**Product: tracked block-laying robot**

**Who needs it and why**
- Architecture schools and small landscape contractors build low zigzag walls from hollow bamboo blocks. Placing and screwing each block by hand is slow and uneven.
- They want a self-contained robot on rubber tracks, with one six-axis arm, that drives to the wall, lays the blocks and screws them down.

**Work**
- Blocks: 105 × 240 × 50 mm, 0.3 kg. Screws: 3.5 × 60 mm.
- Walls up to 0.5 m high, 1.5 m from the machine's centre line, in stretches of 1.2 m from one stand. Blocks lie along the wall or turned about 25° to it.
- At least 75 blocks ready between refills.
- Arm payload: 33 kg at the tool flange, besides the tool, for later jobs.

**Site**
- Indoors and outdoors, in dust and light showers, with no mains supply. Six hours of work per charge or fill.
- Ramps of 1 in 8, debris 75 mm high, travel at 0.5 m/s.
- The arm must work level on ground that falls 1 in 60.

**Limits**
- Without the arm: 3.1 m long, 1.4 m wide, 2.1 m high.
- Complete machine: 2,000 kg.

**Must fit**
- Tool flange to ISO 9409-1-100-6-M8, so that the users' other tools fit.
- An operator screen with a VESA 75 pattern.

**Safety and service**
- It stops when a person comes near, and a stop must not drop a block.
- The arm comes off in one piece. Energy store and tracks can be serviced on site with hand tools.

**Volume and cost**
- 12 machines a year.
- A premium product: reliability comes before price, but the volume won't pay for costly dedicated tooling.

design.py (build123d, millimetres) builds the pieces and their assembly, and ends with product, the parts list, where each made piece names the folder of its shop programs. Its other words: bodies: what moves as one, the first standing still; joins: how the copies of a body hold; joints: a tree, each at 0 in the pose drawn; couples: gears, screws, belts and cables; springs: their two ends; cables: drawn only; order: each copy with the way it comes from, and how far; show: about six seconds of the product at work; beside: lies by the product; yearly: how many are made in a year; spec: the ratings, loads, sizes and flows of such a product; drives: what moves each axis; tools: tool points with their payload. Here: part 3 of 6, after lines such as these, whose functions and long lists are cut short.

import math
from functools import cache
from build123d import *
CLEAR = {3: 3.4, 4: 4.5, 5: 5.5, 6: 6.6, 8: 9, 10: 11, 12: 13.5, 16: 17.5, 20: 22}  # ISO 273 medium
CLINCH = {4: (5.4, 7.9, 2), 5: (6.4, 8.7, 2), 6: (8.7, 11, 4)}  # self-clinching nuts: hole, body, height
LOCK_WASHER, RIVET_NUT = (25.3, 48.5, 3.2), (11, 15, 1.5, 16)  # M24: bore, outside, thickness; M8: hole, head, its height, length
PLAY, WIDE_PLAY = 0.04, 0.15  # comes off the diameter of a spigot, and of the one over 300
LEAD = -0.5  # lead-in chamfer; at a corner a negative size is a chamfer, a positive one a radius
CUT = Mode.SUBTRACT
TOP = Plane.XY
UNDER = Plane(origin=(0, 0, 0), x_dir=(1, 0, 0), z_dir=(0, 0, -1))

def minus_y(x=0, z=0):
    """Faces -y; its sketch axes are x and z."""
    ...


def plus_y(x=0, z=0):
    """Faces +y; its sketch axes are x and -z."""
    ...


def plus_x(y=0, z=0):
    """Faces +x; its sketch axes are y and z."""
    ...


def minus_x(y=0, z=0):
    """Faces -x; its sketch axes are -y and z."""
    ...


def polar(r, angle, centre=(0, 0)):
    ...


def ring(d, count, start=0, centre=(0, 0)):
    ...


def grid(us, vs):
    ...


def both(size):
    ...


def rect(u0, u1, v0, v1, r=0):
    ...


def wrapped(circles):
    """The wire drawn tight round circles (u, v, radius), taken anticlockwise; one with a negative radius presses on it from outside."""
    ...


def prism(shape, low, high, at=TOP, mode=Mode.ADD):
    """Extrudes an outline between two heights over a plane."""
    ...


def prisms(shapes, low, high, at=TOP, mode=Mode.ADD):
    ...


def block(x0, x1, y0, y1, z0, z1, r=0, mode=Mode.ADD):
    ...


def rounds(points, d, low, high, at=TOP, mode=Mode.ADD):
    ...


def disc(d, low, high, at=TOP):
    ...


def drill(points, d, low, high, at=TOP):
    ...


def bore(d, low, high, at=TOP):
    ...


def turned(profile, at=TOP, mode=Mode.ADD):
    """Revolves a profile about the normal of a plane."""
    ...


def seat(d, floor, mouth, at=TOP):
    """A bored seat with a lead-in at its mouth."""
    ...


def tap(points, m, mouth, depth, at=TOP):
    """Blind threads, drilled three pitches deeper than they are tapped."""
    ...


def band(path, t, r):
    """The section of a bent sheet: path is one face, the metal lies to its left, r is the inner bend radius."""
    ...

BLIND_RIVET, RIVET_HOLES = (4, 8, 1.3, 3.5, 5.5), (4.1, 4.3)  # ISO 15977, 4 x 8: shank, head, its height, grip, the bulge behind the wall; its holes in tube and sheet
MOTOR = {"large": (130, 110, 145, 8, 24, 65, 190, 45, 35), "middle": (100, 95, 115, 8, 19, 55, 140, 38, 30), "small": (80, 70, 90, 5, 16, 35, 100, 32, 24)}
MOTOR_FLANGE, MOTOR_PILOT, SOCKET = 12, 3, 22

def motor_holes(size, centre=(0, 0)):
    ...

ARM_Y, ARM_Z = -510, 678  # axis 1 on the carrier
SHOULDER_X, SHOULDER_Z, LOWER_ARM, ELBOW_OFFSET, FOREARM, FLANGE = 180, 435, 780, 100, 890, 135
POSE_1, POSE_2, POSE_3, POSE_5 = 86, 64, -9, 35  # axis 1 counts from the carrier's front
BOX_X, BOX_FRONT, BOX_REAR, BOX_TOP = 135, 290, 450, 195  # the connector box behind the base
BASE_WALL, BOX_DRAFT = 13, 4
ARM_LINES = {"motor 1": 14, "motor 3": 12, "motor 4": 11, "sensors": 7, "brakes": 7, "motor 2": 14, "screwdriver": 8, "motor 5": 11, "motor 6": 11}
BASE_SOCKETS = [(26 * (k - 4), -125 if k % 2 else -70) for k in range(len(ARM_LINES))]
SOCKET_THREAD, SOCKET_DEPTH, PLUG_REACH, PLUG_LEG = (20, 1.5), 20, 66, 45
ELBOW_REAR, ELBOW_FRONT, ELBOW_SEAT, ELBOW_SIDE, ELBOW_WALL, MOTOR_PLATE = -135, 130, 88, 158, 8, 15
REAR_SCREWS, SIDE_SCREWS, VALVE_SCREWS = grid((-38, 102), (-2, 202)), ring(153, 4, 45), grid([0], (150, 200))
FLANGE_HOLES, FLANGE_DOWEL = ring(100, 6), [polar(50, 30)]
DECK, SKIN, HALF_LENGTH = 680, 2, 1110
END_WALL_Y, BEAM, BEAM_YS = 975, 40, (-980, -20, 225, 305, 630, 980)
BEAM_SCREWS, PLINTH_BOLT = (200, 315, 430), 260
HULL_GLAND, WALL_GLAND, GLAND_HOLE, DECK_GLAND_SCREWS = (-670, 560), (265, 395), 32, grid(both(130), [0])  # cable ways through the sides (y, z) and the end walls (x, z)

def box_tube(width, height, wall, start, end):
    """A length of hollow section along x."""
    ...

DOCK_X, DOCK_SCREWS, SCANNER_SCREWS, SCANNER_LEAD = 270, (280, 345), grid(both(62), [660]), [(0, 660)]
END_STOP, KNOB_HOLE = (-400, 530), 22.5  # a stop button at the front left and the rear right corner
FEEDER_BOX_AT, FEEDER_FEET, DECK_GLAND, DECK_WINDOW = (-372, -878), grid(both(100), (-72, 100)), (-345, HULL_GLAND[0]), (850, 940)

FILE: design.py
DOCK, DOCK_WALL, DOCK_BOTTOM, DOCK_TOP, DOCK_REACH = 30, 3, 150, 400, 435


@cache
def make_dock_post():
    """x is up."""
    with BuildPart() as post:
        box_tube(DOCK, DOCK, DOCK_WALL, DOCK_BOTTOM, DOCK_TOP)
        drill(grid(DOCK_SCREWS, [0]), CLEAR[6], -DOCK / 2, 0)
        drill(grid(DOCK_SCREWS, [0]), 12, 0, DOCK / 2)
    return post.part


@cache
def make_dock_arm():
    """Keeps the tray off the carrier."""
    with BuildPart() as arm:
        box_tube(DOCK, DOCK, DOCK_WALL, 0, DOCK_REACH)
    return arm.part


SCANNER_Y, SCANNER_Z, SCANNER_CIRCLE, SCANNER_TURN = -HALF_LENGTH - 48, 641, 52, 45  # a scanner at a corner is turned outward on its bracket
SCANNER_HOLES = ring(SCANNER_CIRCLE, 2)


@cache
def make_scanner_bracket():
    face = SKIN - HALF_LENGTH
    with BuildPart() as bracket:
        prism(band([(SCANNER_Y - 40, SCANNER_Z - 3), (face, SCANNER_Z - 3), (face, 676)], 3, 3), *both(76), plus_x())
        prisms([[(s * 77, face - 22), (s * 77, SCANNER_Y - 41), (s * 24, SCANNER_Y - 41), (s * 44, SCANNER_Y - 12), (s * 44, face - 34)] for s in both(1)], SCANNER_Z - 3, SCANNER_Z, mode=CUT)
        drill(SCANNER_SCREWS, CLEAR[5], -face, 3 - face, minus_y())
        drill(SCANNER_LEAD, 20, -face, 3 - face, minus_y())
        drill([at for turn in (0, *both(SCANNER_TURN)) for at in ring(SCANNER_CIRCLE, 2, turn, (0, SCANNER_Y))], CLEAR[4], SCANNER_Z - 3, SCANNER_Z)
    return bracket.part


@cache
def make_scanner():
    """Its top band looks over the deck. The one at the front sweeps the front; those at the rear corners stand outside the plinth, and each sweeps the rear and the whole of its flank"""
    with BuildPart() as scanner:
        turned([(0, 0), (76, 0), (76, 26, -3), (66, 26), (66, 38), (84, 38, -2), (84, 58, 7), (0, 60)])
        drill(SCANNER_HOLES, 4, 0, 9)
    return scanner.part


# ---------------------------------------------------------------- Screw feeder's box on the front corner

FEEDER_BOX, FEEDER_FOOT, FEEDER_SEAM, FEEDER_TOP, FEEDER_BASE, WINDOW_T = 122, 12, 62, 250, 88, 3
FEEDER_HOLES, FEEDER_SIDE_SCREWS, FEEDER_WINDOW = grid(both(78), both(78)), grid(both(80), [FEEDER_SEAM + 14]), (42, 78)
FEEDER_FRONT_SCREW = [(0, FEEDER_SEAM + 14)]


@cache
def make_feeder_tray():
    """Floor with a low front and back; its side flanges reach up inside the hood."""
    with BuildPart() as tray:
        prism(band([(-FEEDER_BOX + 1.5, FEEDER_SEAM + 28), (-FEEDER_BOX + 1.5, 0), (FEEDER_BOX - 1.5, 0), (FEEDER_BOX - 1.5, FEEDER_SEAM + 28)], 2, 2), *both(FEEDER_BOX - 7), minus_y())
        for at in (plus_x(), minus_x()):
            prism(band([(FEEDER_BOX - 12, 0), (FEEDER_BOX, 0), (FEEDER_BOX, FEEDER_SEAM - 1)], 2, 2), *both(FEEDER_BOX - 7), at)
        drill(FEEDER_FEET, CLEAR[5], 0, 2)
        drill(FEEDER_HOLES, CLINCH[4][0], 0, 2)
        drill(FEEDER_SIDE_SCREWS, CLINCH[4][0], *both(FEEDER_BOX), plus_x())
        prism(rect(-100, -30, 20, 44, 8), FEEDER_BOX - 5, FEEDER_BOX, plus_x(), CUT)
        prism(rect(10, 90, 20, 44, 8), -FEEDER_BOX, 5 - FEEDER_BOX, minus_y(), CUT)
    return tray.part


@cache
def make_feeder_hood():
    with BuildPart() as hood:
        prism(band([(FEEDER_BOX, FEEDER_SEAM), (FEEDER_BOX, FEEDER_TOP), (-FEEDER_BOX, FEEDER_TOP), (-FEEDER_BOX, FEEDER_SEAM)], 1.5, 2), *both(FEEDER_BOX - 4), minus_y())
        for at in (plus_x(), minus_x()):
            prism(band([(FEEDER_BOX, FEEDER_SEAM), (FEEDER_BOX, FEEDER_TOP), (FEEDER_BOX - 12, FEEDER_TOP)], 1.5, 2), *both(FEEDER_BOX - 4), at)
        block(*both(FEEDER_WINDOW[0]), *both(FEEDER_WINDOW[1]), FEEDER_TOP - 2, FEEDER_TOP, r=8, mode=CUT)
        drill(FEEDER_SIDE_SCREWS, CLEAR[4], *both(FEEDER_BOX), plus_x())
        drill(FEEDER_FRONT_SCREW, CLINCH[4][0], 0, FEEDER_BOX, minus_y())
    return hood.part


@cache
def make_feeder_window():
    """Lifts off for a refill."""
    with BuildPart() as window:
        block(*both(FEEDER_WINDOW[0] + 14), *both(FEEDER_WINDOW[1] + 14), 0, WINDOW_T, r=10)
    return window.part


@cache
def make_window_plug():
    """Locates the window in the hood's opening"""
    with BuildPart() as plug:
        block(*both(FEEDER_WINDOW[0] - 0.5), *both(FEEDER_WINDOW[1] - 0.5), 0, WINDOW_T, r=8)
    return plug.part


@cache
def make_feeder_foot():
    """The screw tightens on a steel sleeve in the rubber, which is left out"""
    with BuildPart() as foot:
        turned([(5.5, 0), (26, 0, -1), (28, FEEDER_FOOT), (5.5, FEEDER_FOOT)])
    return foot.part


@cache
def make_screw_feeder():
    """A bowl on its vibrator, the gate that blows one 3.5 x 60 screw at a time into the hose, and the air manifold"""
    with BuildPart() as feeder:
        block(*both(FEEDER_BASE), *both(FEEDER_BASE), 0, 4, r=6)
        turned([(0, 4), (150, 4), (150, 100, 8), (60, 100), (60, 112), (170, 112), (206, 150), (206, 200), (200, 200), (200, 152), (167, 116), (0, 128)])
        block(10, 68, 40, FEEDER_BASE, 4, 50, r=3)
        block(40, FEEDER_BASE, -68, -40, 4, 50, r=3)
        drill(FEEDER_HOLES, CLEAR[4], 0, 4)
    return feeder.part


# ---------------------------------------------------------------- Cabinets

CAB, CAB_FRONT, CAB_SPLIT, CAB_T, SHELF_T, SHELF_LIP = 725, 280, 555, 1.5, 3, 26
CAB_HALF, CAB_REAR, PLINTH_H, PLINTH_W, PLINTH_WALL = CAB / 2, CAB_FRONT + CAB, 150, 50, 6
CAB_Y, CAB_Z, FRONT_DEPTH, REAR_DEPTH = CAB_FRONT + CAB_HALF, DECK + PLINTH_H, CAB_SPLIT - CAB_FRONT, CAB_REAR - CAB_SPLIT
AIR_H, DRIVE_H, RISER, COMPUTER_H = 462, 160, 50, 230
DRIVE_Z, COMPUTER_Z = CAB_Z + AIR_H, CAB_Z + AIR_H + DRIVE_H + CAB_T + RISER
REAR_H = COMPUTER_Z + COMPUTER_H - CAB_Z
STACK_X, STACK_YS = CAB_HALF - PLINTH_W / 2, (142.5, 292.5)  # the bolts that stack the cabinets, from the plinth's middle
STACK_HOLES = grid(both(STACK_X), [CAB_HALF - y for y in STACK_YS])  # from a cabinet's front or back
BAY_X, BAY_HOLES, LID_SCREWS, RACK_SOCKETS = 160, grid(both(130), (75, 235)), (45, 230), grid((-45, -15, 15, 45), (42, 72))
VENT, VENT_PITCH = 8, 11
# Six fans blow in through filters and two draw out through the door, so the cabinets stand under a little pressure
COMPUTER_FANS, DRIVE_FANS, FAN_HOLES, FILTER_T = grid((-180, -22), [100]), grid((-230, -70, 230), [DRIVE_H / 2]), grid(both(52.5), both(52.5)), 5
DOOR_FANS, PANEL_FAN = grid(both(170), [810]), (0, 150)
# A hood keeps rain off every grille: how far it stands out, and how high its back edge turns up the wall, where it is screwed on and sealed
RAIN_REACH, RAIN_EDGE = 40, 14
FRONT_HOOD_SCREWS, VENT_HOOD_SCREWS = grid((-320, 0, 320), [8]), grid(both(75), [8])  # from the middle of the hood's roof
PANEL_HOOD, DOOR_HOODS = (0, 208), grid(both(170), (188, 868))  # the roofs' places on the service panel and the door
DRIVE_HATCH_Y, DRIVE_HATCH, DRIVE_HATCH_SCREWS = 148, rect(*both(106), 28, 132, 6), grid(both(116), (45, 115))  # in the drive case's left side
HATCH_Y, HATCH, HATCH_SCREWS = 140, rect(*both(100), 45, 405, 15), grid(both(112), (60, 390))  # in the air cabinet's left side
CASE_EARTH, DOOR_EARTH, SLEEVE = (0, 255), (-300, 250), 12
CASE_STUDS = [(x + u, v) for x in both(BAY_X) for u, v in BAY_HOLES] + [CASE_EARTH]


def vent_field(x, z, columns, rows):
    return grid([x + (k - (columns - 1) / 2) * VENT_PITCH for k in range(columns)], [z + (k - (rows - 1) / 2) * VENT_PITCH for k in range(rows)])


def fan_vents(fans):
    return [field for x, z in fans for field in ((x, z, 8, 10), (x - 49.5, z, 1, 8), (x + 49.5, z, 1, 8))]


def fan_holes(fans):
    return [(x + u, z + v) for x, z in fans for u, v in FAN_HOLES]


# Middle, columns and rows of each field of vents
COMPUTER_VENTS = [(x, 122, 6, 17) for x in both(315)] + fan_vents(COMPUTER_FANS)
DRIVE_VENTS = [(0, DRIVE_H / 2, 56, 10)]
DOOR_VENTS = [(x, 130, 16, 9) for x in both(170)] + fan_vents(DOOR_FANS)


def vented(fields, fans, low, high):
    """Square vent holes through a wall that faces -y, and the holes for its fans' screws."""
    screws = fan_holes(fans)
    vents = [at for field in fields for at in vent_field(*field) if all(math.dist(at, screw) > VENT + 2 for screw in screws)]
    prisms([rect(x - VENT / 2, x + VENT / 2, z - VENT / 2, z + VENT / 2) for x, z in vents], low, high, minus_y(), CUT)
    drill(screws, CLEAR[4], low, high, minus_y())


def hood_nuts(screws, roofs):
    return [(x + u, z + v) for x, z in roofs for u, v in screws]


def rain_hood(half, drop, screws):
    """A roof with its top at z = 0; its front and ends are folded down, and its back edge up the wall at y = 0."""
    with BuildPart() as hood:
        prism(band([(CAB_T - RAIN_REACH, -drop), (CAB_T - RAIN_REACH, -CAB_T), (0, -CAB_T), (0, RAIN_EDGE)], CAB_T, 2), *both(half - 4), plus_x())
        for s in both(1):
            prism(band([(s * half, -drop), (s * half, 0), (s * (half - 12), 0)][::s], CAB_T, 2), 4, RAIN_REACH - 4, minus_y())
        drill(screws, CLEAR[4], 0, CAB_T, minus_y())
    return hood.part


@cache
def make_front_hood():
    """For the fronts of the drive case and the computer case"""
    return rain_hood(355, 190, FRONT_HOOD_SCREWS)


@cache
def make_vent_hood():
    """For the service panel's fan, and for the door's fans and vents"""
    return rain_hood(95, 116, VENT_HOOD_SCREWS)


def case_wrap(height):
    """Front and sides of a cabinet of the front stack; y = 0 is its front."""
    prism(band([(-CAB_HALF, FRONT_DEPTH - 1), (-CAB_HALF, 0), (CAB_HALF, 0), (CAB_HALF, FRONT_DEPTH - 1)], CAB_T, 2), 0, height)
    drill(grid(LID_SCREWS, [height - 16]), CLEAR[5], *both(CAB_HALF), plus_x())


@cache
def make_air_cabinet():
    with BuildPart() as cabinet:
        case_wrap(AIR_H)
        prism(HATCH, CAB_HALF - CAB_T, CAB_HALF, minus_x(HATCH_Y), CUT)
        drill(HATCH_SCREWS, CLINCH[4][0], CAB_HALF - CAB_T, CAB_HALF, minus_x(HATCH_Y))
    return cabinet.part


@cache
def make_service_panel():
    """Carries the compressor's fan, and comes off for the compressor and the receiver's drain"""
    with BuildPart() as panel:
        prism(rect(*both(122), 35, 415, 6), 0, CAB_T, minus_y())
        vented(fan_vents([PANEL_FAN]), [PANEL_FAN], 0, CAB_T)
        drill(hood_nuts(VENT_HOOD_SCREWS, [PANEL_HOOD]), CLINCH[4][0], 0, CAB_T, minus_y())
        drill(HATCH_SCREWS, 5, 0, CAB_T, minus_y())
    return panel.part


@cache
def make_drive_case():
    with BuildPart() as case:
        case_wrap(DRIVE_H)
        vented(DRIVE_VENTS, DRIVE_FANS, -CAB_T, 0)
        drill(hood_nuts(FRONT_HOOD_SCREWS, [(0, DRIVE_H - RAIN_EDGE)]), CLINCH[4][0], -CAB_T, 0, minus_y())
        prism(DRIVE_HATCH, CAB_HALF - CAB_T, CAB_HALF, minus_x(DRIVE_HATCH_Y), CUT)
        drill(DRIVE_HATCH_SCREWS, CLINCH[4][0], CAB_HALF - CAB_T, CAB_HALF, minus_x(DRIVE_HATCH_Y))
    return case.part


@cache
def make_drive_hatch():
    """The axis drive units slide out behind it"""
    with BuildPart() as hatch:
        prism(rect(*both(124), 18, 137, 6), 0, CAB_T)
        drill(DRIVE_HATCH_SCREWS, 5, 0, CAB_T)
    return hatch.part


@cache
def make_fan_plate():
    """Shuts the drive case's grille between its fans."""
    with BuildPart() as plate:
        prism(rect(*both(315), 12, DRIVE_H - 12, 4), 0, CAB_T)
        drill(DRIVE_FANS, 114, 0, CAB_T)
        drill(fan_holes(DRIVE_FANS), CLEAR[4], 0, CAB_T)
    return plate.part


@cache
def make_computer_case():
    with BuildPart() as case:
        case_wrap(COMPUTER_H)
        vented(COMPUTER_VENTS, COMPUTER_FANS, -CAB_T, 0)
        drill(hood_nuts(FRONT_HOOD_SCREWS, [(0, COMPUTER_H - RAIN_EDGE)]), CLINCH[4][0], -CAB_T, 0, minus_y())
    return case.part


def shelf(depth, way):
    """A shelf whose lips turn up (1) or down (-1) inside a cabinet's sides; z = 0 is its outer face."""
    half = CAB_HALF - CAB_T
    path = [(-half, way * SHELF_LIP), (-half, 0), (half, 0), (half, way * SHELF_LIP)]
    prism(band(path[::way], SHELF_T, SHELF_T), 1 - depth, -4, minus_y())


@cache
def make_case_floor():
    with BuildPart() as floor:
        shelf(FRONT_DEPTH, 1)
        drill(STACK_HOLES, CLEAR[6], 0, SHELF_T)
        drill(CASE_STUDS, 5, 0, SHELF_T)
    return floor.part


@cache
def make_case_lid():
    with BuildPart() as lid:
        shelf(FRONT_DEPTH, -1)
        drill(STACK_HOLES, CLINCH[6][0], -SHELF_T, 0)
        drill(grid(LID_SCREWS, [-16]), CLINCH[5][0], *both(CAB_HALF), plus_x())
    return lid.part


ROOF_SCREWS, EAVES = grid(both(300), [400]), 15


def top_sheet(depth, holes):
    """Lies over the walls' edges and the seams inside them, so that nothing falls in; y = 0 is the front of the stack."""
    with BuildPart() as sheet:
        block(*both(CAB_HALF), 0, depth, 0, CAB_T, r=3.5)
        drill(holes, CLEAR[6], 0, CAB_T)
    return sheet.part


@cache
def make_case_cover():
    return top_sheet(FRONT_DEPTH, STACK_HOLES)


@cache
def make_top_cover():
    return top_sheet(CAB + EAVES, STACK_HOLES + [(x, FRONT_DEPTH + y) for x, y in ROOF_SCREWS])


@cache
def make_riser():
    """Dark rail between the two vented cases."""
    with BuildPart() as riser:
        box_tube(80, RISER, 3, *both(CAB_HALF - 2))
        drill(grid(both(STACK_X), [25]), SLEEVE + 0.5, *both(RISER / 2))
    return riser.part


@cache
def make_riser_sleeve():
    with BuildPart() as sleeve:
        turned(rect(CLEAR[6], SLEEVE, 0, RISER))
    return sleeve.part


SLING_XS, SLING_HOLE = both(190), (76, 56)

def plinth_rail(windows):
    """One of four mitred sides; +y is outside."""
    with BuildPart() as rail:
        box_tube(PLINTH_W, PLINTH_H, PLINTH_WALL, *both(CAB_HALF))
        prism([(CAB_HALF, PLINTH_W / 2), (-CAB_HALF, PLINTH_W / 2), (PLINTH_W - CAB_HALF, -PLINTH_W / 2), (CAB_HALF - PLINTH_W, -PLINTH_W / 2)], *both(PLINTH_H / 2), mode=Mode.INTERSECT)
        drill([(0, 0)] + [(x, 0) for y in STACK_YS for x in both(y)], 6, 0, PLINTH_H / 2)
        drill(grid(both(PLINTH_BOLT), [0]), 18, 0, PLINTH_H / 2)
        drill(grid(both(PLINTH_BOLT), [0]), CLEAR[8], -PLINTH_H / 2, 0)
        for x in windows:
            prism(rect(x - SLING_HOLE[0] / 2, x + SLING_HOLE[0] / 2, *both(SLING_HOLE[1] / 2), 10), 0, PLINTH_W / 2, plus_y(), CUT)
    return rail.part


@cache
def make_plinth_rail():
    return plinth_rail(())


@cache
def make_plinth_side():
    """Its two openings take the hooks of a lifting sling."""
    return plinth_rail(SLING_XS)


DOOR_LIP, DOOR_SCREWS, PANEL_Y = 26, grid(both(CAB_HALF - 16), (70, 450, 830)), 30
# Heights of the windows through which air, cables and a hand reach the front stack, in the rear cabinet's front wall and in its mounting plate
PORT_HALF, WALL_PORTS, PLATE_PORTS = 215, ((375, 450), (475, 605), (685, 850)), ((385, 585), (680, 835))
SCREEN_BOLTS, SCREEN_X, SCREEN_Y, SCREEN_Z = grid([295], (812, 862)), 550, 335, 955
STOP_AT, SWITCH_AT, CHARGE_AT, AERIAL_AT, PENDANT_AT, SCREEN_LEAD = (-230, 700), (230, 700), (230, 560), (0, 740), (-40, 520), (380, 840)


@cache
def make_rear_cabinet():
    """Front wall, sides and door lips; y = 0 is its front."""
    half, back = CAB_HALF, REAR_DEPTH - CAB_T
    with BuildPart() as cabinet:
        prism(band([(DOOR_LIP - half, back), (-half, back), (-half, 0), (half, 0), (half, back), (half - DOOR_LIP, back)], 2, 2), 0, REAR_H)
        prisms([rect(*both(PORT_HALF + 10), *heights, 15) for heights in WALL_PORTS], -2, 0, minus_y(), CUT)
        drill(DOOR_SCREWS, CLINCH[4][0], -back, 2 - back, minus_y())
        drill(SCREEN_BOLTS, CLEAR[6], 0, half, plus_x())
        drill([SCREEN_LEAD], 16, 0, half, plus_x())
    return cabinet.part


def rear_shelf(way):
    half = CAB_HALF - 2
    path = [(-half, way * SHELF_LIP), (-half, 0), (half, 0), (half, way * SHELF_LIP)]
    prism(band(path[::way], SHELF_T, SHELF_T), 6 - REAR_DEPTH, -4.5, minus_y())


REAR_STACK_HOLES = [(x, REAR_DEPTH - y) for x, y in STACK_HOLES] + grid(both(STACK_X), [CAB_Y - CAB_SPLIT])
FLOOR_GLAND_Y, GLAND_T = 895, 6
FLOOR_GLAND_SCREWS = grid((-276, 0, 276), both(42))
# The lines that leave through the cabinet's floor: diameter, then x and y in the gland plate
FLOOR_LINES = {
    "battery minus": (20, -181, 18), "battery plus": (20, 150, 18), "left track": (12, -150, -18), "right track": (12, 190, 18), "earth": (6, -40, 18), "inclinometer": (5, -90, -18),
    "left front jack": (8, -250, -18), "left rear jack": (8, -250, 18), "right front jack": (8, 255, -18), "right rear jack": (8, 250, 18), "feeder": (6, -215, -18), "air": (8, -200, -18),
    "front stop": (5, -235, -18), "rear stop": (5, 232, 18), "front scanner": (7, 240, -18), "left scanner": (7, -232, 18), "right scanner": (7, 215, 18),
    **{name: (d, 36 + 23 * k, -18) for k, (name, d) in enumerate(ARM_LINES.items())},
}


@cache
def make_rear_floor():
    middle = FLOOR_GLAND_Y - CAB_SPLIT
    with BuildPart() as floor:
        rear_shelf(1)
        drill(REAR_STACK_HOLES, CLEAR[6], 0, SHELF_T)
        block(*both(264), middle - 32, middle + 32, 0, SHELF_T, r=8, mode=CUT)
        drill([(x, middle + y) for x, y in FLOOR_GLAND_SCREWS], CLINCH[5][0], 0, SHELF_T)
    return floor.part


def gland_plate(corners, screws, lines):
    """A split frame whose rubber inserts seal and grip each line (diameter, x, y)."""
    with BuildPart() as plate:
        prism(corners, 0, GLAND_T)
        drill(screws, CLEAR[5], 0, GLAND_T)
        for d, *at in lines:
            drill([at], d, 0, GLAND_T)
    return plate.part


@cache
def make_floor_gland_plate():
    """Shuts the cabinet off from the hull"""
    return gland_plate(rect(*both(286), *both(52), 8), FLOOR_GLAND_SCREWS, FLOOR_LINES.values())


@cache
def make_deck_gland_plate():
    """Shuts the deck's opening behind the arm; y = 0 is the beam that it is screwed to."""
    front, rear, drop = (ARM_Y + y - BEAM_YS[1] for y in (BOX_REAR + 6, BOX_REAR + 129, BOX_REAR + BOX_DRAFT + PLUG_REACH))
    return gland_plate(rect(*both(BOX_X + 13), front, rear, 9), DECK_GLAND_SCREWS, [(d, x, drop) for d, (x, _) in zip(ARM_LINES.values(), BASE_SOCKETS)])


@cache
def make_rear_roof():
    with BuildPart() as roof:
        rear_shelf(-1)
        drill(ROOF_SCREWS, CLINCH[6][0], -SHELF_T, 0)
    return roof.part


@cache
def make_rear_door():
    """Screwed on, not hinged; drawn upright, with its outer face to +y"""
    with BuildPart() as door:
        prism(rect(*both(CAB_HALF - 3), 2, REAR_H - 2, 4), 0, CAB_T, minus_y())
        vented(DOOR_VENTS, DOOR_FANS, 0, CAB_T)
        drill(hood_nuts(VENT_HOOD_SCREWS, DOOR_HOODS), CLINCH[4][0], 0, CAB_T, minus_y())
        drill(DOOR_SCREWS + [DOOR_EARTH], 5, 0, CAB_T, minus_y())
        drill([STOP_AT, SWITCH_AT, CHARGE_AT, AERIAL_AT], KNOB_HOLE, 0, CAB_T, minus_y())
    return door.part


# Switchgear on the rear cabinet's mounting plate: x, z, width, height, depth
COLUMN_X, BAND_Z, TERMINAL_ROW = 277, 632, 22
SWITCHGEAR = {
    "Inverter": ([(-132, 210)], 400, 290, 230), "Track drive": ([(122, 210), (214, 210)], 85, 200, 180), "Jack drive": ([(300, 160)], 60, 160, 120), "Jack contactor": ([(310, 308)], 45, 56, 70),
    "Contactor": ([(-COLUMN_X + x, 455) for x in both(29)], 55, 90, 95), "Circuit breaker": ([(-COLUMN_X, 595)], 108, 85, 70), "Control supply": ([(-COLUMN_X, 755)], 110, 125, 125),
    "Main fuse": ([(COLUMN_X, 420)], 80, 120, 60), "Battery contactor": ([(COLUMN_X, 585)], 80, 90, 80), "Safety controller": ([(COLUMN_X, 745)], 112, 120, 115),
    "Control fuses": ([(-158, BAND_Z)], 110, 56, 70), "Earth bar": ([(-52, BAND_Z)], 90, 56, 30), "Driver relay": ([(18, BAND_Z)], 40, 56, 60), "Radio receiver": ([(71, BAND_Z)], 56, 56, 90),
    "Branch fuses": ([(160, BAND_Z)], 110, 56, 70),
}


# The inverter's 38 kg hang on four M8 screws, through a flange along its top and one along its bottom, in two tubes that span the cabinet behind the plate
INVERTER_HOLES, INVERTER_FLANGE, INVERTER_RAIL, RAIL_WALL = grid(both(170), both(160)), (30, 4), 25, 3
INVERTER_AT = SWITCHGEAR["Inverter"][0][0]
INVERTER_NUTS = [(INVERTER_AT[0] + u, INVERTER_AT[1] + v) for u, v in INVERTER_HOLES]


def ear_holes(name):
    return grid([0], both(SWITCHGEAR[name][2] / 2 + 10))


PLATE_NUTS = [(x + u, z + v) for name, (spots, *_) in SWITCHGEAR.items() if name != "Inverter" for x, z in spots for u, v in ear_holes(name)]


@cache
def make_mounting_plate():
    with BuildPart() as plate:
        prism(rect(*both(CAB_HALF - 2), 35, 865), -3, 0, minus_y())
        prisms([rect(*both(PORT_HALF), *heights, 15) for heights in PLATE_PORTS], -3, 0, minus_y(), CUT)
        drill(PLATE_NUTS, CLINCH[5][0], -3, 0, minus_y())
        drill(INVERTER_NUTS, RIVET_NUT[0], -3, 0, minus_y())
    return plate.part


@cache
def make_inverter_rail():
    with BuildPart() as rail:
        box_tube(INVERTER_RAIL, INVERTER_RAIL, RAIL_WALL, *both(CAB_HALF - 2))
        drill([(x, 0) for x, _ in INVERTER_NUTS[::2]], RIVET_NUT[0], 0, INVERTER_RAIL / 2, plus_y())
    return rail.part


@cache
def make_switchgear(name):
    """A cased unit with two fixing ears or flanges, cooling slots and two rows of terminals."""
    _, width, height, depth = SWITCHGEAR[name]
    with BuildPart() as unit:
        block(*both(width / 2), *both(height / 2), 0, depth, r=3)
        if name == "Inverter":
            reach, thick = INVERTER_FLANGE
            block(*both(width / 2), *both(height / 2 + reach), 0, thick, r=4)
            drill(INVERTER_HOLES, CLEAR[8], 0, thick)
        else:
            block(*both(14), *both(height / 2 + 18), 0, 3, r=4)
            drill(ear_holes(name), CLEAR[5], 0, 3)
        prisms([rect(*both(width / 2 - 10), v, v + 4) for v in range(-int(height / 2) + 4, 0, 12)], depth - 2, depth, mode=CUT)
        block(*both(width / 2 - 4), height / 2 - 2 * TERMINAL_ROW - 2, height / 2 - 2, depth - 2, depth + 10)
    return unit.part


BAY_T = 3.5


def bay_base():
    block(*both(142), 63, 247, 0, BAY_T, r=6)
    drill(BAY_HOLES, CLEAR[5], 0, BAY_T)


@cache
def make_rack_unit(height, fins):
    """A cased unit that fills one bay of a case"""
    with BuildPart() as unit:
        bay_base()
        block(*both(118), 50, 245, 3, height, r=4)
        prisms([rect(x, x + 6, 50, 180) for x in range(-105, 100, 17)], height - fins, height, mode=CUT)
        prisms([rect(x - 12, x + 12, z - 11, z + 11) for x, z in RACK_SOCKETS], -257, -245, minus_y())
    return unit.part


@cache
def make_compressor():
    """Oil-free twin piston compressor"""
    with BuildPart() as compressor:
        bay_base()
        block(*both(70), 105, 205, 3, 40)
        disc(130, *both(115), plus_x(155, 95))
        for x in both(75):
            block(x - 38, x + 38, 115, 195, 120, 215, r=12)
        disc(20, *both(75), plus_x(155, 200))
    return compressor.part


@cache
def make_receiver():
    """Air receiver with pressure switch, filter, regulator and dump valve"""
    with BuildPart() as receiver:
        bay_base()
        turned([(0, 3), (150, 3), (150, 20), (200, 20, 15), (200, 340, 60), (30, 340), (30, 375), (0, 375)], Plane(origin=(0, 150, 0)))
        block(-30, 30, 125, 175, 360, 400, r=6)
    return receiver.part


@cache
def make_fan():
    with BuildPart() as fan:
        block(*both(60), *both(60), 0, 25, r=6)
        bore(114, 0, 25)
        disc(44, 1, 24)
        for k in range(7):
            prism([polar(20, 360 * k / 7), polar(58, 360 * k / 7 + 12), polar(58, 360 * k / 7 + 42), polar(20, 360 * k / 7 + 40)], 10, 12)
        drill(FAN_HOLES, 4, 0, 25)
    return fan.part


@cache
def make_fan_filter():
    """The mat between its ribs is left out"""
    with BuildPart() as frame:
        block(*both(60), *both(60), 0, FILTER_T, r=6)
        bore(114, 0, FILTER_T)
        prisms([rect(*both(58), *both(1)), rect(*both(1), *both(58))], FILTER_T - 2, FILTER_T)
        drill(FAN_HOLES, CLEAR[4], 0, FILTER_T)
    return frame.part


MAGNET, PENDANT_MAGNETS = (20, 5), grid([0], both(60))


@cache
def make_magnet(d, thick):
    with BuildPart() as magnet:
        disc(d, 0, thick)
    return magnet.part


@cache
def make_radio_pendant():
    """The operator carries it; between jobs its magnets hold it on the door"""
    with BuildPart() as pendant:
        block(*both(45), *both(90), 0, 40, r=14)
        turned([(0, 40), (22, 40), (22, 52), (32, 52), (32, 64, 5), (0, 64)], TOP.shift_origin((0, -55, 0)))
        rounds(grid((-24, 0, 24), (0, 28, 56)), 14, 40, 43)
        block(45, 50, -20, 40, 10, 30, r=2)
        drill(PENDANT_MAGNETS, MAGNET[0] + 0.1, 0, MAGNET[1])
    return pendant.part


@cache
def make_panel_knob(head):
    """A 22 mm panel control: head in front of the door, thread and contacts behind it."""
    with BuildPart() as knob:
        turned([(0, -50), (20, -50), (20, -14), (22, -14), (22, 0), (30, 0), (30, 14), (head, 14), (head, 28, 6), (0, 28)])
    return knob.part


SCREEN_HOLES = grid(both(37.5), both(37.5))  # VESA 75


@cache
def make_screen_bracket():
    """Drawn in the rear cabinet's coordinates."""
    with BuildPart() as bracket:
        prism(band([(SCREEN_X + 55, SCREEN_Y), (CAB_HALF, SCREEN_Y), (CAB_HALF, SCREEN_Y - 65)], 4, 4), 792, SCREEN_Z + 52)
        prism(rect(CAB_HALF - 1, SCREEN_X - 55, 882, SCREEN_Z + 53), -SCREEN_Y - 1, 70 - SCREEN_Y, minus_y(), CUT)
        prism([(CAB_HALF + 50, 791), (SCREEN_X + 56, 791), (SCREEN_X + 56, 900), (SCREEN_X + 20, 900)], -SCREEN_Y - 1, 70 - SCREEN_Y, minus_y(), CUT)
        drill(SCREEN_BOLTS, CLEAR[6], CAB_HALF, CAB_HALF + 4, plus_x())
        drill([(SCREEN_X + u, SCREEN_Z + v) for u, v in SCREEN_HOLES], CLEAR[4], -SCREEN_Y, 4 - SCREEN_Y, minus_y())
    return bracket.part


@cache
def make_screen():
    with BuildPart() as screen:
        block(*both(112), *both(82), 0, 42, r=8)
        block(*both(98), *both(68), 41, 42, mode=CUT)
        drill(SCREEN_HOLES, 4, 0, 10)
    return screen.part


# ---------------------------------------------------------------- Valves at the elbow

VALVE_T, VALVE_TOP, THICK_WASHER = 2, 262, (6.4, 17, 3)  # DIN 7349: bore, outside, thickness
VALVE_SEAT = ELBOW_SEAT + THICK_WASHER[2]  # the washers keep the plate's nuts off the casting
# Middle x and z, length, height and depth of what the valve plate carries
VALVES = {"Valve terminal": (-78, 218, 90, 56, 20), "Air regulator": (92, 228, 120, 24, 20), "Sensor box": (110, 152, 76, 34, 18)}


def valve_holes(name):
    x, z, length, *_ = VALVES[name]
    return grid((x - length / 2 + 6, x + length / 2 - 6), [z])


@cache
def make_valve_plate():
    """Drawn in the elbow's x and z, with its rims turned outward."""
    with BuildPart() as plate:
        prism(band([(122, 0), (VALVE_TOP, 0), (VALVE_TOP, 24)], VALVE_T, 2), -138, 190, plus_x())
        prism(band([(180, 0), (196, 0), (196, 24)], VALVE_T, 2), 5 - VALVE_TOP, -122, minus_y())
        drill(VALVE_SCREWS, CLEAR[6], 0, VALVE_T)
        drill([hole for name in VALVES for hole in valve_holes(name)], CLINCH[4][0], 0, VALVE_T)
    return plate.part


@cache
def make_thick_washer():
    with BuildPart() as washer:
        turned(rect(*THICK_WASHER[:2], 0, THICK_WASHER[2]))
    return washer.part


@cache
def make_valve(name):
    x, z, length, height, depth = VALVES[name]
    with BuildPart() as valve:
        block(x - length / 2, x + length / 2, z - height / 2, z + height / 2, 0, 4, r=2)
        block(x - length / 2 + 12, x + length / 2 - 12, z - height / 2, z + height / 2, 4, depth, r=2)
        prisms([rect(x + u, x + u + 1.5, z - height / 2, z + height / 2) for u in range(-int(length / 2) + 25, int(length / 2) - 16, 13)], depth - 3, depth, mode=CUT)
        drill(valve_holes(name), CLEAR[4], 0, 4)
    return valve.part


# ---------------------------------------------------------------- Tool; z = 0 is the flange face and the tool hangs below it

TOOL_T, SPINE_Y, SPINE_T = 15, 150, 12
TOOL_FACE = SPINE_Y + SPINE_T  # where the cylinders sit, toward -y
SPINE_SCREWS, TOOL_CLIP, TOOL_PASS = grid((-30, 33, 90), [-TOOL_T / 2]), (-32, -76), (45, -110)
TOOL_OUTLINE = [(-46, -SPINE_Y), (100, -SPINE_Y), (100, -120, 10), (62, -20, 30), (62, 62, 55), (-62, 62, 55), (-62, -50, 30), (-46, -90, 30)]
SPINE_LEFT, SPINE_RIGHT = -46, 104
SPINE_OUTLINE = [(SPINE_LEFT, -205, 4), (SPINE_RIGHT, -205, 4), (SPINE_RIGHT, 20, 4), (94, 40, 8), (94, 135, 4), (8, 135, 4), (8, 10, 8), (SPINE_LEFT, 10, 4)]
SPINE_HOLES = grid([33], [z for z in range(-140, 125, 32) if abs(z + TOOL_T / 2) > 16])
CUP_X, CUP_Y, CUP_LIP, CUP_STROKE, LIFT_HOLES = -12, TOOL_FACE + 22, -385, 80, grid((-34, 10), (-185, -40))
SLIDE_X, FEED_STROKE, NOSE_STROKE, CARRIAGE_Z, CARRIAGE_FACE = 69, 185, 80, 48, TOOL_FACE + 36
SLIDE_ENDS = CARRIAGE_Z - FEED_STROKE - 36, CARRIAGE_Z + 60
SLIDE_HOLES = grid([SLIDE_X], (SLIDE_ENDS[0] - 10, SLIDE_ENDS[1] + 10))
DRIVER_X, DRIVER_Y, HOLDER_Z, HOLDER_T, HOLDER_FACE = 124, TOOL_FACE + 42, 38, 20, CARRIAGE_FACE + 24
HOLDER_SCREWS, HAND_ROD = grid((SLIDE_X - 10, SLIDE_X + 10), [HOLDER_Z + HOLDER_T / 2]), (SLIDE_X, CARRIAGE_FACE + 12)
CHUTE_HOLES, HUB_AT, HUB_HOLES, RANGE_HOLES = grid([95], (-54, -34)), (-12, -112), grid([0], both(42)), grid([SPINE_Y + SPINE_T / 2], (-198, -172))
# On the cylinders' left sides: heights of the end switches and of the air ports; the upper port has a fitting, the lower a holding valve
LIFT_SWITCHES, LIFT_PORTS, FEED_SWITCHES, FEED_PORTS = (-160, -85), (-34, -176), (-108, 52), (84, -140)


@cache
def make_tool_plate():
    with BuildPart() as plate:
        prism(TOOL_OUTLINE, -TOOL_T, 0)
        seat(63, -6, 0)
        bore(40, -TOOL_T, 0)
        drill(FLANGE_HOLES, CLEAR[8], -TOOL_T, 0)
        drill([(-u, v) for u, v in FLANGE_DOWEL], 8, -TOOL_T, 0)
        drill([TOOL_CLIP], 6, -TOOL_T, 0)
        drill([TOOL_PASS], 24, -TOOL_T, 0)
        tap(SPINE_SCREWS, 6, SPINE_Y, 17, minus_y())
    return plate.part


CENTRING_RING = [(44, 0, LEAD), (63 - PLAY, 0, LEAD), (63 - PLAY, 12.9, LEAD), (44, 12.9, LEAD)]


@cache
def make_centring_ring():
    with BuildPart() as centring:
        turned(CENTRING_RING)
    return centring.part


@cache
def make_tool_spine():
    """Drawn in the tool's x and z."""
    with BuildPart() as spine:
        prism(SPINE_OUTLINE, 0, SPINE_T)
        drill(SPINE_HOLES, 14, 0, SPINE_T)
        drill(SPINE_SCREWS, CLEAR[6], 0, SPINE_T)
        drill(SPINE_SCREWS, 11, SPINE_T - 6.5, SPINE_T)
        drill(LIFT_HOLES + SLIDE_HOLES + CHUTE_HOLES, 5, 0, SPINE_T)
        drill([(HUB_AT[0] + u, HUB_AT[1] + v) for u, v in HUB_HOLES], 4, 0, SPINE_T)
        tap([(-z, y - SPINE_Y) for y, z in RANGE_HOLES], 4, -SPINE_LEFT, 8, minus_x())
    return spine.part


CUP_AXIS, ROD_END = Plane(origin=(CUP_X, -CUP_Y, 0)), -316
SWITCH_Y, SWITCH, FITTING = TOOL_FACE + 10, (6, 24, 4), (10, 8)  # an end switch's width, length and height; a push-in fitting's diameter and height
LIFT_SIDE, FEED_SIDE, PORT_DEPTH = (CUP_X - 30, CUP_Y + 8), (SLIDE_X - 17, TOOL_FACE + 17), 5  # x and -y of each cylinder's ports
HOLDING_VALVE, HOLDING_INLET, HOLDING_PILOT, HOLDING_STUB = (12, 21), 15, 5, 10  # its diameter and length; where its two push-in stubs stand, and how far they reach


def cylinder_fittings(x, y, switches, ports):
    width, length, height = SWITCH
    prisms([rect(SWITCH_Y - width / 2, SWITCH_Y + width / 2, z - length / 2, z + length / 2, 1) for z in switches], -x, height - x, minus_x())
    rounds([(y, ports[0])], FITTING[0], -x, FITTING[1] - x, minus_x())
    drill([(y, ports[1])], 5, -x - PORT_DEPTH, -x, minus_x())


@cache
def make_holding_valve():
    """Shuts the air in under the piston unless the upper port is under pressure, so that a vented cylinder doesn't drop its load"""
    with BuildPart() as valve:
        turned([(0, 1 - PORT_DEPTH), (5, 1 - PORT_DEPTH, LEAD), (5, 0), (HOLDING_VALVE[0], 0), (*HOLDING_VALVE, -1), (0, HOLDING_VALVE[1])])
        disc(9, 0, HOLDING_STUB, plus_y(0, HOLDING_INLET))
        disc(7, 0, HOLDING_STUB, plus_x(0, HOLDING_PILOT))
    return valve.part


@cache
def make_lift_barrel():
    with BuildPart() as barrel:
        block(CUP_X - 30, CUP_X + 30, -CUP_Y - 22, -TOOL_FACE, -200, -22, r=5)
        prisms([rect(CUP_X + u - 2, CUP_X + u + 2, -CUP_Y - 22, -CUP_Y - 19) for u in both(9)], -200, -22, mode=CUT)
        block(CUP_X - 36, CUP_X + 30, -CUP_Y - 22, -TOOL_FACE, -218, -200, r=4)
        turned([(0, -218), (34, -218), (34, ROD_END + CUP_STROKE, -3), (0, ROD_END + CUP_STROKE)], CUP_AXIS)
        cylinder_fittings(*LIFT_SIDE, LIFT_SWITCHES, LIFT_PORTS)
        bore(32.1, -175, CUP_STROKE - 155, CUP_AXIS)
        bore(20.1, ROD_END + CUP_STROKE, -175, CUP_AXIS)
        drill(LIFT_HOLES, CLEAR[5], TOOL_FACE, CUP_Y + 22, minus_y())
    return barrel.part


@cache
def make_lift_rod():
    """Drawn fully out."""
    with BuildPart() as rod:
        turned([(0, -155), (32, -155), (32, -175), (20, -175), (20, ROD_END), (0, ROD_END)], CUP_AXIS)
        bore(10, ROD_END, ROD_END + 16, CUP_AXIS)
    return rod.part


@cache
def make_cup_stem():
    """Carries the cup; the port for its vacuum is left out."""
    with BuildPart() as stem:
        turned([(0, ROD_END + 12), (10, ROD_END + 12), (10, ROD_END), (28, ROD_END, -2), (28, -335, -2), (16, -335), (16, -352), (0, -352)])
    return stem.part


@cache
def make_suction_cup():
    with BuildPart() as cup:
        turned([(16, -335), (44, -335, 3), (70, -350, 3), (54, -362), (80, CUP_LIP + 1), (76, CUP_LIP), (48, -362), (60, -351), (16, -348)])
    return cup.part


@cache
def make_feed_barrel():
    with BuildPart() as barrel:
        block(SLIDE_X - 17, SLIDE_X + 17, -TOOL_FACE - 26, -TOOL_FACE, *SLIDE_ENDS, r=3)
        block(SLIDE_X - 17, SLIDE_X + 17, -TOOL_FACE - 10, -TOOL_FACE, SLIDE_ENDS[0] - 20, SLIDE_ENDS[1] + 20, r=2)
        cylinder_fittings(*FEED_SIDE, FEED_SWITCHES, FEED_PORTS)
        prism([(SLIDE_X - 6, -TOOL_FACE - 26), (SLIDE_X + 6, -TOOL_FACE - 26), (SLIDE_X + 11, -TOOL_FACE - 14), (SLIDE_X - 11, -TOOL_FACE - 14)], CARRIAGE_Z - 22 - FEED_STROKE, CARRIAGE_Z + 22, mode=CUT)
        drill(SLIDE_HOLES, CLEAR[5], TOOL_FACE, TOOL_FACE + 10, minus_y())
    return barrel.part


@cache
def make_feed_carriage():
    with BuildPart() as carriage:
        block(SLIDE_X - 16, SLIDE_X + 16, -CARRIAGE_FACE, -TOOL_FACE - 26.05, CARRIAGE_Z - 22, CARRIAGE_Z + 22, r=2)
        prism([(SLIDE_X - 5.9, -TOOL_FACE - 26.05), (SLIDE_X + 5.9, -TOOL_FACE - 26.05), (SLIDE_X + 10.9, -TOOL_FACE - 14.05), (SLIDE_X - 10.9, -TOOL_FACE - 14.05)], CARRIAGE_Z - 22, CARRIAGE_Z + 22)
        drill(HOLDER_SCREWS, 5, CARRIAGE_FACE - 9, CARRIAGE_FACE, minus_y())
    return carriage.part


DRIVER_AXIS, COLLAR, CLAMP_SCREW = Plane(origin=(DRIVER_X, -DRIVER_Y, 0)), 43, (DRIVER_X + 35, HOLDER_Z + HOLDER_T / 2)
HOLDER_OUTLINE = [(53, -CARRIAGE_FACE), (53, -HOLDER_FACE, 3), (100, -HOLDER_FACE, 8), (107, -DRIVER_Y - 30, 12), (144, -DRIVER_Y - 30, 12), (150, -DRIVER_Y - 14, 6), (166, -DRIVER_Y - 14, 2),
                  (166, -DRIVER_Y + 14, 2), (150, -DRIVER_Y + 14, 6), (144, -DRIVER_Y + 30, 12), (100, -DRIVER_Y + 30, 8), (92, -CARRIAGE_FACE, 5)]


@cache
def make_driver_holder():
    """A slit collar for the screwdriver's 43 mm neck."""
    with BuildPart() as holder:
        prism(HOLDER_OUTLINE, HOLDER_Z, HOLDER_Z + HOLDER_T)
        seat(COLLAR, HOLDER_Z, HOLDER_Z + HOLDER_T, DRIVER_AXIS)
        block(DRIVER_X, 167, -DRIVER_Y - 1, -DRIVER_Y + 1, HOLDER_Z, HOLDER_Z + HOLDER_T, mode=CUT)
        drill(HOLDER_SCREWS, CLEAR[5], CARRIAGE_FACE, HOLDER_FACE, minus_y())
        drill([CLAMP_SCREW], 5, DRIVER_Y - 14, DRIVER_Y, minus_y())
        drill([CLAMP_SCREW], CLEAR[5], DRIVER_Y, DRIVER_Y + 14, minus_y())
        drill([(HAND_ROD[0], -HAND_ROD[1])], 12, HOLDER_Z, HOLDER_Z + HOLDER_T)
    return holder.part


ROD_LENGTH, KNOB_THREAD = 280, 16  # the rod and knob by which a hand moves the driver while setting up


@cache
def make_rod_knob():
    with BuildPart() as knob:
        turned([(12, 0), (16, 0), (20, 6), (20, 56, 5), (0, 56), (0, KNOB_THREAD + 3), (12, KNOB_THREAD + 3)])
    return knob.part


@cache
def make_screwdriver():
    neck = HOLDER_Z + HOLDER_T
    with BuildPart() as driver:
        turned([(0, 12), (COLLAR, 12, -2), (COLLAR, neck), (50, neck), (52, 100, 40), (64, 118, 20), (64, 208, 12), (22, 214), (16, 228), (0, 228)])
        block(18, 40, *both(16), 112, 196, r=8)
        bore(12.1, 12, 50)
    return driver.part


BIT_TIP = -130


@cache
def make_driver_spindle():
    with BuildPart() as spindle:
        turned([(0, BIT_TIP), (3, BIT_TIP), (6, BIT_TIP + 6), (6, -26), (14, -26), (32, -10), (32, 11.5, -2), (12, 11.5), (12, 49.9), (0, 49.9)])
    return spindle.part


NOSE_TOP, NOSE_END, GUIDE_Z, GUIDE_T, GUIDE_ROD = -118, -208, (10, 68), 20, 8
NOSE_DOWN, SCREW_HOME = NOSE_END - CUP_LIP - CUP_STROKE, BIT_TIP - NOSE_END  # the feed that sets the nose on the block, and the further feed that brings the bit there
GUIDE_RODS = grid((SLIDE_X - 19, SLIDE_X + 19), [-HOLDER_FACE - GUIDE_T / 2])
NOSE_SPRING = {"wire": 0.7, "outer": 11, "active_coils": 38, "free_length": 190, "fitted_length": GUIDE_Z[0] - NOSE_TOP}
# With the carriage up, a screw is blown through the chute on the spine and down the nose's slanted arm; heights are along that way, from the driver's axis
FEED_SLANT, SCREW_BORE, ARM_MOUTH, CHUTE_END, RING_SENSOR = 25, 10, 106, 162, (28, 136, 150)
FEED_WAY = Plane(origin=(DRIVER_X, -DRIVER_Y, -160), x_dir=(1, 0, 0), z_dir=(0, *polar(1, 90 - FEED_SLANT)))


@cache
def make_nose_guide():
    with BuildPart() as guide:
        block(SLIDE_X - 26, SLIDE_X + 26, -HOLDER_FACE - GUIDE_T, -HOLDER_FACE, *GUIDE_Z, r=3)
        drill(GUIDE_RODS, GUIDE_ROD + 0.05, *GUIDE_Z)
        drill(HOLDER_SCREWS, CLEAR[5], HOLDER_FACE, HOLDER_FACE + GUIDE_T, minus_y())
    return guide.part


@cache
def make_screw_nose():
    """Feed nose on two rods: its jaws hold the next screw under the bit, and the post between the rods sets the screw's depth. Its jaws and the swivel of its slanted arm are left out"""
    left, right = GUIDE_RODS
    with BuildPart() as nose:
        turned([(0, NOSE_TOP), (40, NOSE_TOP, -3), (40, -168), (48, -168), (48, NOSE_END, -10), (0, NOSE_END)], DRIVER_AXIS)
        prism(wrapped([(*left, 8), (*right, 8), (DRIVER_X, -DRIVER_Y, 16)]), NOSE_TOP - 12, NOSE_TOP)
        disc(SCREW_BORE + 5, 0, ARM_MOUTH, FEED_WAY)
        rounds(GUIDE_RODS, GUIDE_ROD, NOSE_TOP, GUIDE_Z[1])
        rounds(GUIDE_RODS, 12, GUIDE_Z[1], GUIDE_Z[1] + 5)
        rounds([(SLIDE_X, left[1])], GUIDE_ROD, NOSE_TOP, GUIDE_Z[0] - NOSE_STROKE)
        bore(SCREW_BORE, 0, ARM_MOUTH, FEED_WAY)
        bore(8, NOSE_END, NOSE_TOP, DRIVER_AXIS)
    return nose.part


@cache
def make_nose_spring():
    with BuildPart() as spring:
        turned(rect(NOSE_SPRING["outer"] - 2 * NOSE_SPRING["wire"], NOSE_SPRING["outer"], 0, NOSE_SPRING["fitted_length"]))
    return spring.part


@cache
def make_screw_chute():
    """Clamps the end of the feed hose; its ring sensor sees each screw pass"""
    with BuildPart() as chute:
        block(86, DRIVER_X, -SPINE_Y, 6 - SPINE_Y, -62, -26, r=2)
        disc(SCREW_BORE + 10, ARM_MOUTH + 1, CHUTE_END, FEED_WAY)
        disc(*RING_SENSOR, FEED_WAY)
        bore(SCREW_BORE, ARM_MOUTH, CHUTE_END, FEED_WAY)
        drill(CHUTE_HOLES, CLEAR[5], SPINE_Y - 6, SPINE_Y, minus_y())
    return chute.part


HUB_SOCKETS, HUB_TOP = grid(both(7), (-24, 0, 24)), 22


@cache
def make_sensor_hub():
    """Gathers the tool's six sensors into one lead"""
    with BuildPart() as hub:
        block(*both(15), *both(48), 0, 4, r=4)
        block(*both(15), *both(36), 4, HUB_TOP - 6, r=2)
        rounds(HUB_SOCKETS, 8, HUB_TOP - 6, HUB_TOP)
        drill(HUB_HOLES, CLEAR[4], 0, 4)
    return hub.part


RANGE_T, RANGE_Z = 20, (-226, -164)


@cache
def make_range_sensor():
    """Looks down past the cup, and finds the top and the edges of a block."""
    with BuildPart() as sensor:
        block(SPINE_LEFT - RANGE_T, SPINE_LEFT, 1 - TOOL_FACE, 31 - TOOL_FACE, *RANGE_Z, r=3)
        drill([(SPINE_LEFT - RANGE_T / 2, 18 - TOOL_FACE)], 12, RANGE_Z[0], RANGE_Z[0] + 1)
        drill(RANGE_HOLES, CLEAR[4], -SPINE_LEFT, RANGE_T - SPINE_LEFT, minus_x())
    return sensor.part


# ---------------------------------------------------------------- Block tray and blocks

BLOCK, BLOCK_WALL = (105, 240, 50), 4
TRAY_LEFT, TRAY_RIGHT, TRAY_BACK, TRAY_DEPTH, TRAY_H, TRAY_TUBE, TRAY_SHEET = -400, 500, -1590, 275, 450, 25, 1.5
TRAY_FRONT, TRAY_FLOOR = TRAY_BACK - TRAY_DEPTH, TRAY_TUBE + 20
TRAY_ROWS = (10, 10, 10, 10, 11, 11, 11, 11)
TRAY_WIDTH = TRAY_RIGHT - TRAY_LEFT
# The back sheet's rivets: heights on both posts, and places on the top rail from the tray's left edge
POST_RIVETS, TOP_RIVETS = (100, 270, TRAY_H - TRAY_TUBE / 2), (230, 450, 670)
# The wall is in running bond: turned blocks in every other course, and between them blocks that lie along the wall, each on two; a header closes its near end
WALL_X, WALL_NEAR, WALL_PITCH, WALL_BLOCKS, WALL_TURN, WALL_HEADER = 1490, -1200, 255, 5, 26, (30, -85, 13)


def tray_tube(length, rivets=()):
    with BuildPart() as tube:
        box_tube(TRAY_TUBE, TRAY_TUBE, 2, 0, length)
        if rivets:
            drill(grid(rivets, [0]), RIVET_HOLES[0], 0, TRAY_TUBE / 2, minus_y())
    return tube.part


def tray_sheet(width, height, rivets=()):
    with BuildPart() as sheet:
        block(0, width, 0, height, 0, TRAY_SHEET)
        if rivets:
            drill(rivets, RIVET_HOLES[1], 0, TRAY_SHEET)
    return sheet.part


@cache
def make_tray_post():
    return tray_tube(TRAY_H, POST_RIVETS)


@cache
def make_tray_top_rail():
    return tray_tube(TRAY_WIDTH - 2 * TRAY_TUBE, [x - TRAY_TUBE for x in TOP_RIVETS])


@cache
def make_tray_foot():
    return tray_tube(TRAY_FLOOR)


@cache
def make_tray_long_rail():
    return tray_tube(TRAY_WIDTH - 2 * TRAY_TUBE)


@cache
def make_tray_short_rail():
    return tray_tube(TRAY_DEPTH - 2 * TRAY_TUBE)


@cache
def make_tray_floor():
    """Laps all four rails, and is notched for the two posts"""
    width, depth, post = TRAY_WIDTH, TRAY_DEPTH, TRAY_TUBE + 0.5
    with BuildPart() as floor:
        block(0, width, 0, depth, 0, TRAY_SHEET)
        prisms([rect(x, x + post, depth - post, depth) for x in (0, width - post)], 0, TRAY_SHEET, mode=CUT)
    return floor.part


BACK_RIVETS = [(x, z - TRAY_FLOOR - TRAY_SHEET) for x, z in grid((TRAY_TUBE / 2, TRAY_WIDTH - TRAY_TUBE / 2), POST_RIVETS) + grid(TOP_RIVETS, [TRAY_H - TRAY_TUBE / 2])]


@cache
def make_tray_back():
    return tray_sheet(TRAY_WIDTH, TRAY_H - TRAY_FLOOR - TRAY_SHEET, BACK_RIVETS)


@cache
def make_block():
    width, length, height = BLOCK
    cell = (width - BLOCK_WALL) / 3
    with BuildPart() as brick:
        block(*both(width / 2), *both(length / 2), 0, height)
        prisms([rect(u, u + cell - BLOCK_WALL, BLOCK_WALL, height - BLOCK_WALL) for u in [BLOCK_WALL - width / 2 + k * cell for k in range(3)]], *both(length / 2), minus_y(), CUT)
    return brick.part


# ---------------------------------------------------------------- Where every copy sits, in the order of assembly

HERE = Location()
BASE = Pos(0, ARM_Y, ARM_Z)
FRAME = BASE * Rot(0, 0, POSE_1 - 90)
LOWER = FRAME * Pos(SHOULDER_X, 0, SHOULDER_Z) * Rot(0, POSE_2, 0)
ELBOW = LOWER * Pos(0, 0, LOWER_ARM) * Rot(0, POSE_3, 0)
FORE = ELBOW * Pos(0, 0, ELBOW_OFFSET)
TILT = FORE * Pos(FOREARM, 0, 0) * Rot(0, POSE_5, 0)
AXIS_6 = TILT * Rot(0, 90, 0)
TOOL = TILT * Pos(FLANGE, 0, 0) * Rot(0, -90, 0)
X, Y, Z = Vector(1, 0, 0), Vector(0, 1, 0), Vector(0, 0, 1)
PLACES, BODIES, JOINS, JOINTS, COUPLES, DRIVES, SPRINGS = {}, {"carrier": []}, [], [], [], [], []


def on(frame, plane=TOP, height=0, turn=0):
    return frame * plane.location * Pos(0, 0, height) * Rot(0, 0, turn)


def numbers(vector):
    return [round(v, 6) for v in vector]


def point(frame, *at):
    return numbers((frame * Pos(*at)).position)


def way(frame, direction=Z):
    return numbers((frame * Pos(direction)).position - frame.position)


def copy_of(piece, body, place):
    PLACES.setdefault(piece, []).append(place)
    BODIES.setdefault(body, []).append(f"{piece}-{len(PLACES[piece])}")
    return BODIES[body][-1]


def last(piece, back=0):
    return f"{piece}-{len(PLACES[piece]) - back}"


def put(piece, body, place, side=Z, travel=100, join=None, **words):
    """One step: the piece comes from a side of its own coordinates. join: how it is fixed, and to what."""
    name = copy_of(piece, body, place)
    JOINS.extend([name, other, join[0]] for other in (join or ())[1:])
    return [{"put": [name], **(words or {"from": way(place, side), "travel": travel})}]


def put_unit(parts, place, side=Z, travel=100):
    """The parts (piece, body) of one bought unit; a part may have a place of its own."""
    return [{"put": [copy_of(piece, body, own[0] if own else place) for piece, body, *own in parts], "from": way(place, side), "travel": travel}]


def put_all(piece, body, place, points, height=0, travel=60):
    """Copies in a pattern, all from the plane's +z."""
    return [{"put": [copy_of(piece, body, place * Pos(u, v, height)) for u, v in points], "from": way(place), "travel": travel}]


def caps(m, length, body, place, points, height):
    return put_all(f"Cap screw M{m}x{length}", body, place, points, height, length + 5)


def buttons(m, length, body, place, points, height):
    return put_all(f"Button screw M{m}x{length}", body, place, points, height, length + 5)


def pressed(piece, body, sheet, place, points, height, join="press"):
    """Clinch and rivet parts in a pattern."""
    steps = put_all(piece, body, place, points, height, 20)
    JOINS.extend([name, sheet, join] for name in steps[0]["put"])
    return steps


def clinched(m, sheet, place, points, far, body="carrier"):
    """Nuts in the far face of a sheet, for screws that come from the plane's +z."""
    return pressed(f"Clinch nut M{m}", body, sheet, on(place, UNDER), [(u, -v) for u, v in points], -far)


def o_ring(size, body, face, side=Z, travel=30):
    """In the groove behind a face."""
    return put("O-ring {}x{}".format(*size), body, face * Pos(0, 0, -0.375 * size[1]), side, travel)


def caps_round(m, length, body, place, points, height, aside, centre=(0, 0)):
    """Screws that come in sideways, from outside their circle, and then go straight home."""
    steps = []
    for u, v in points:
        outward = Vector(u - centre[0], v - centre[1]).normalized() * aside
        steps += put(f"Cap screw M{m}x{length}", body, place * Pos(u, v, height), path=[way(place, Z * (length + 2)), way(place, outward)])
    return steps


def built(name, steps, place, side=Z, travel=100):
    """What is built aside, and then goes in as one."""
    return [{"group": name, "steps": steps}, {"put": [f"@{name}"], "from": way(place, side), "travel": travel}]


def bearing(size, place, shaft, housing, side=Z, travel=40):
    """shaft and housing: (body, the copy that the ring is pressed on, if it is)."""
    step = put_unit([(f"Inner ring {size}", shaft[0]), (f"Outer ring {size}", housing[0])], place, side, travel)
    JOINS.extend([name, seat_on[1], "press"] for name, seat_on in zip(step[0]["put"], (shaft, housing)) if seat_on[1])
    return step


def motor(size, body, rotor, place, hub=None, travel=100):
    """A servo motor comes from behind; its rotor is a body of its own, on which a reducer's hub may clamp."""
    parts = [(f"{size.title()} motor {part}", rotor if part == "rotor" else body) for part in ("stator", "rotor", "brake", "resolver")]
    steps = put_unit(parts, place, -Z, travel)
    JOINS.extend([[hub, steps[0]["put"][1], "clamp"]] if hub else [])
    return steps


def motor_screws(size, body, place):
    m = MOTOR[size][3]
    return caps(m, 25 if m == 8 else 20, body, on(place, UNDER), motor_holes(size), MOTOR_FLANGE)

def hinge(name, parent, body, place, limits=None, pose=0):
    JOINTS.append({"name": name, "type": "hinge", "on": parent, "moves": body, "at": point(place), "axis": way(place), **({"range": [v - pose for v in limits]} if limits else {})})


def slide(name, parent, body, place, stroke, **words):
    JOINTS.append({"name": name, "type": "slide", "on": parent, "moves": body, "at": point(place), "axis": way(place, -Z), "range": [0, stroke], **words})


def geared(body, parent, place, drive, pair, ratio=None, **words):
    """A shaft on a hinge of its own, which follows another joint."""
    hinge(body, parent, body, place)
    COUPLES.append({"follows": body, "drive": drive, "between": list(pair), **({"ratio": ratio} if ratio else {}), **words})


def servo(joint, size, torque, speed, peak=2.5, **words):
    """speed is the top speed of a move; the rated torque holds up to 3000 rpm of the motor, and the rated power beyond."""
    DRIVES.append({"joint": joint, "by": [last(f"{size.title()} motor stator"), last(f"{size.title()} motor rotor")], "rated": torque, "peak": peak * torque, "speed": speed, "brake": True, **words})


def cross_pin(d, length, body, place, height, hub, start=None):
    """A spring pin driven along x through a hub."""
    return put(f"Spring pin {d}x{length}", body, on(place, plus_x(0, height), -length / 2 if start is None else start), Z if start is None or start > 0 else -Z, length + 15, ("press", hub))


SHELLS = [("End shell", HERE), ("Rear shell", Rot(0, 0, 180))]
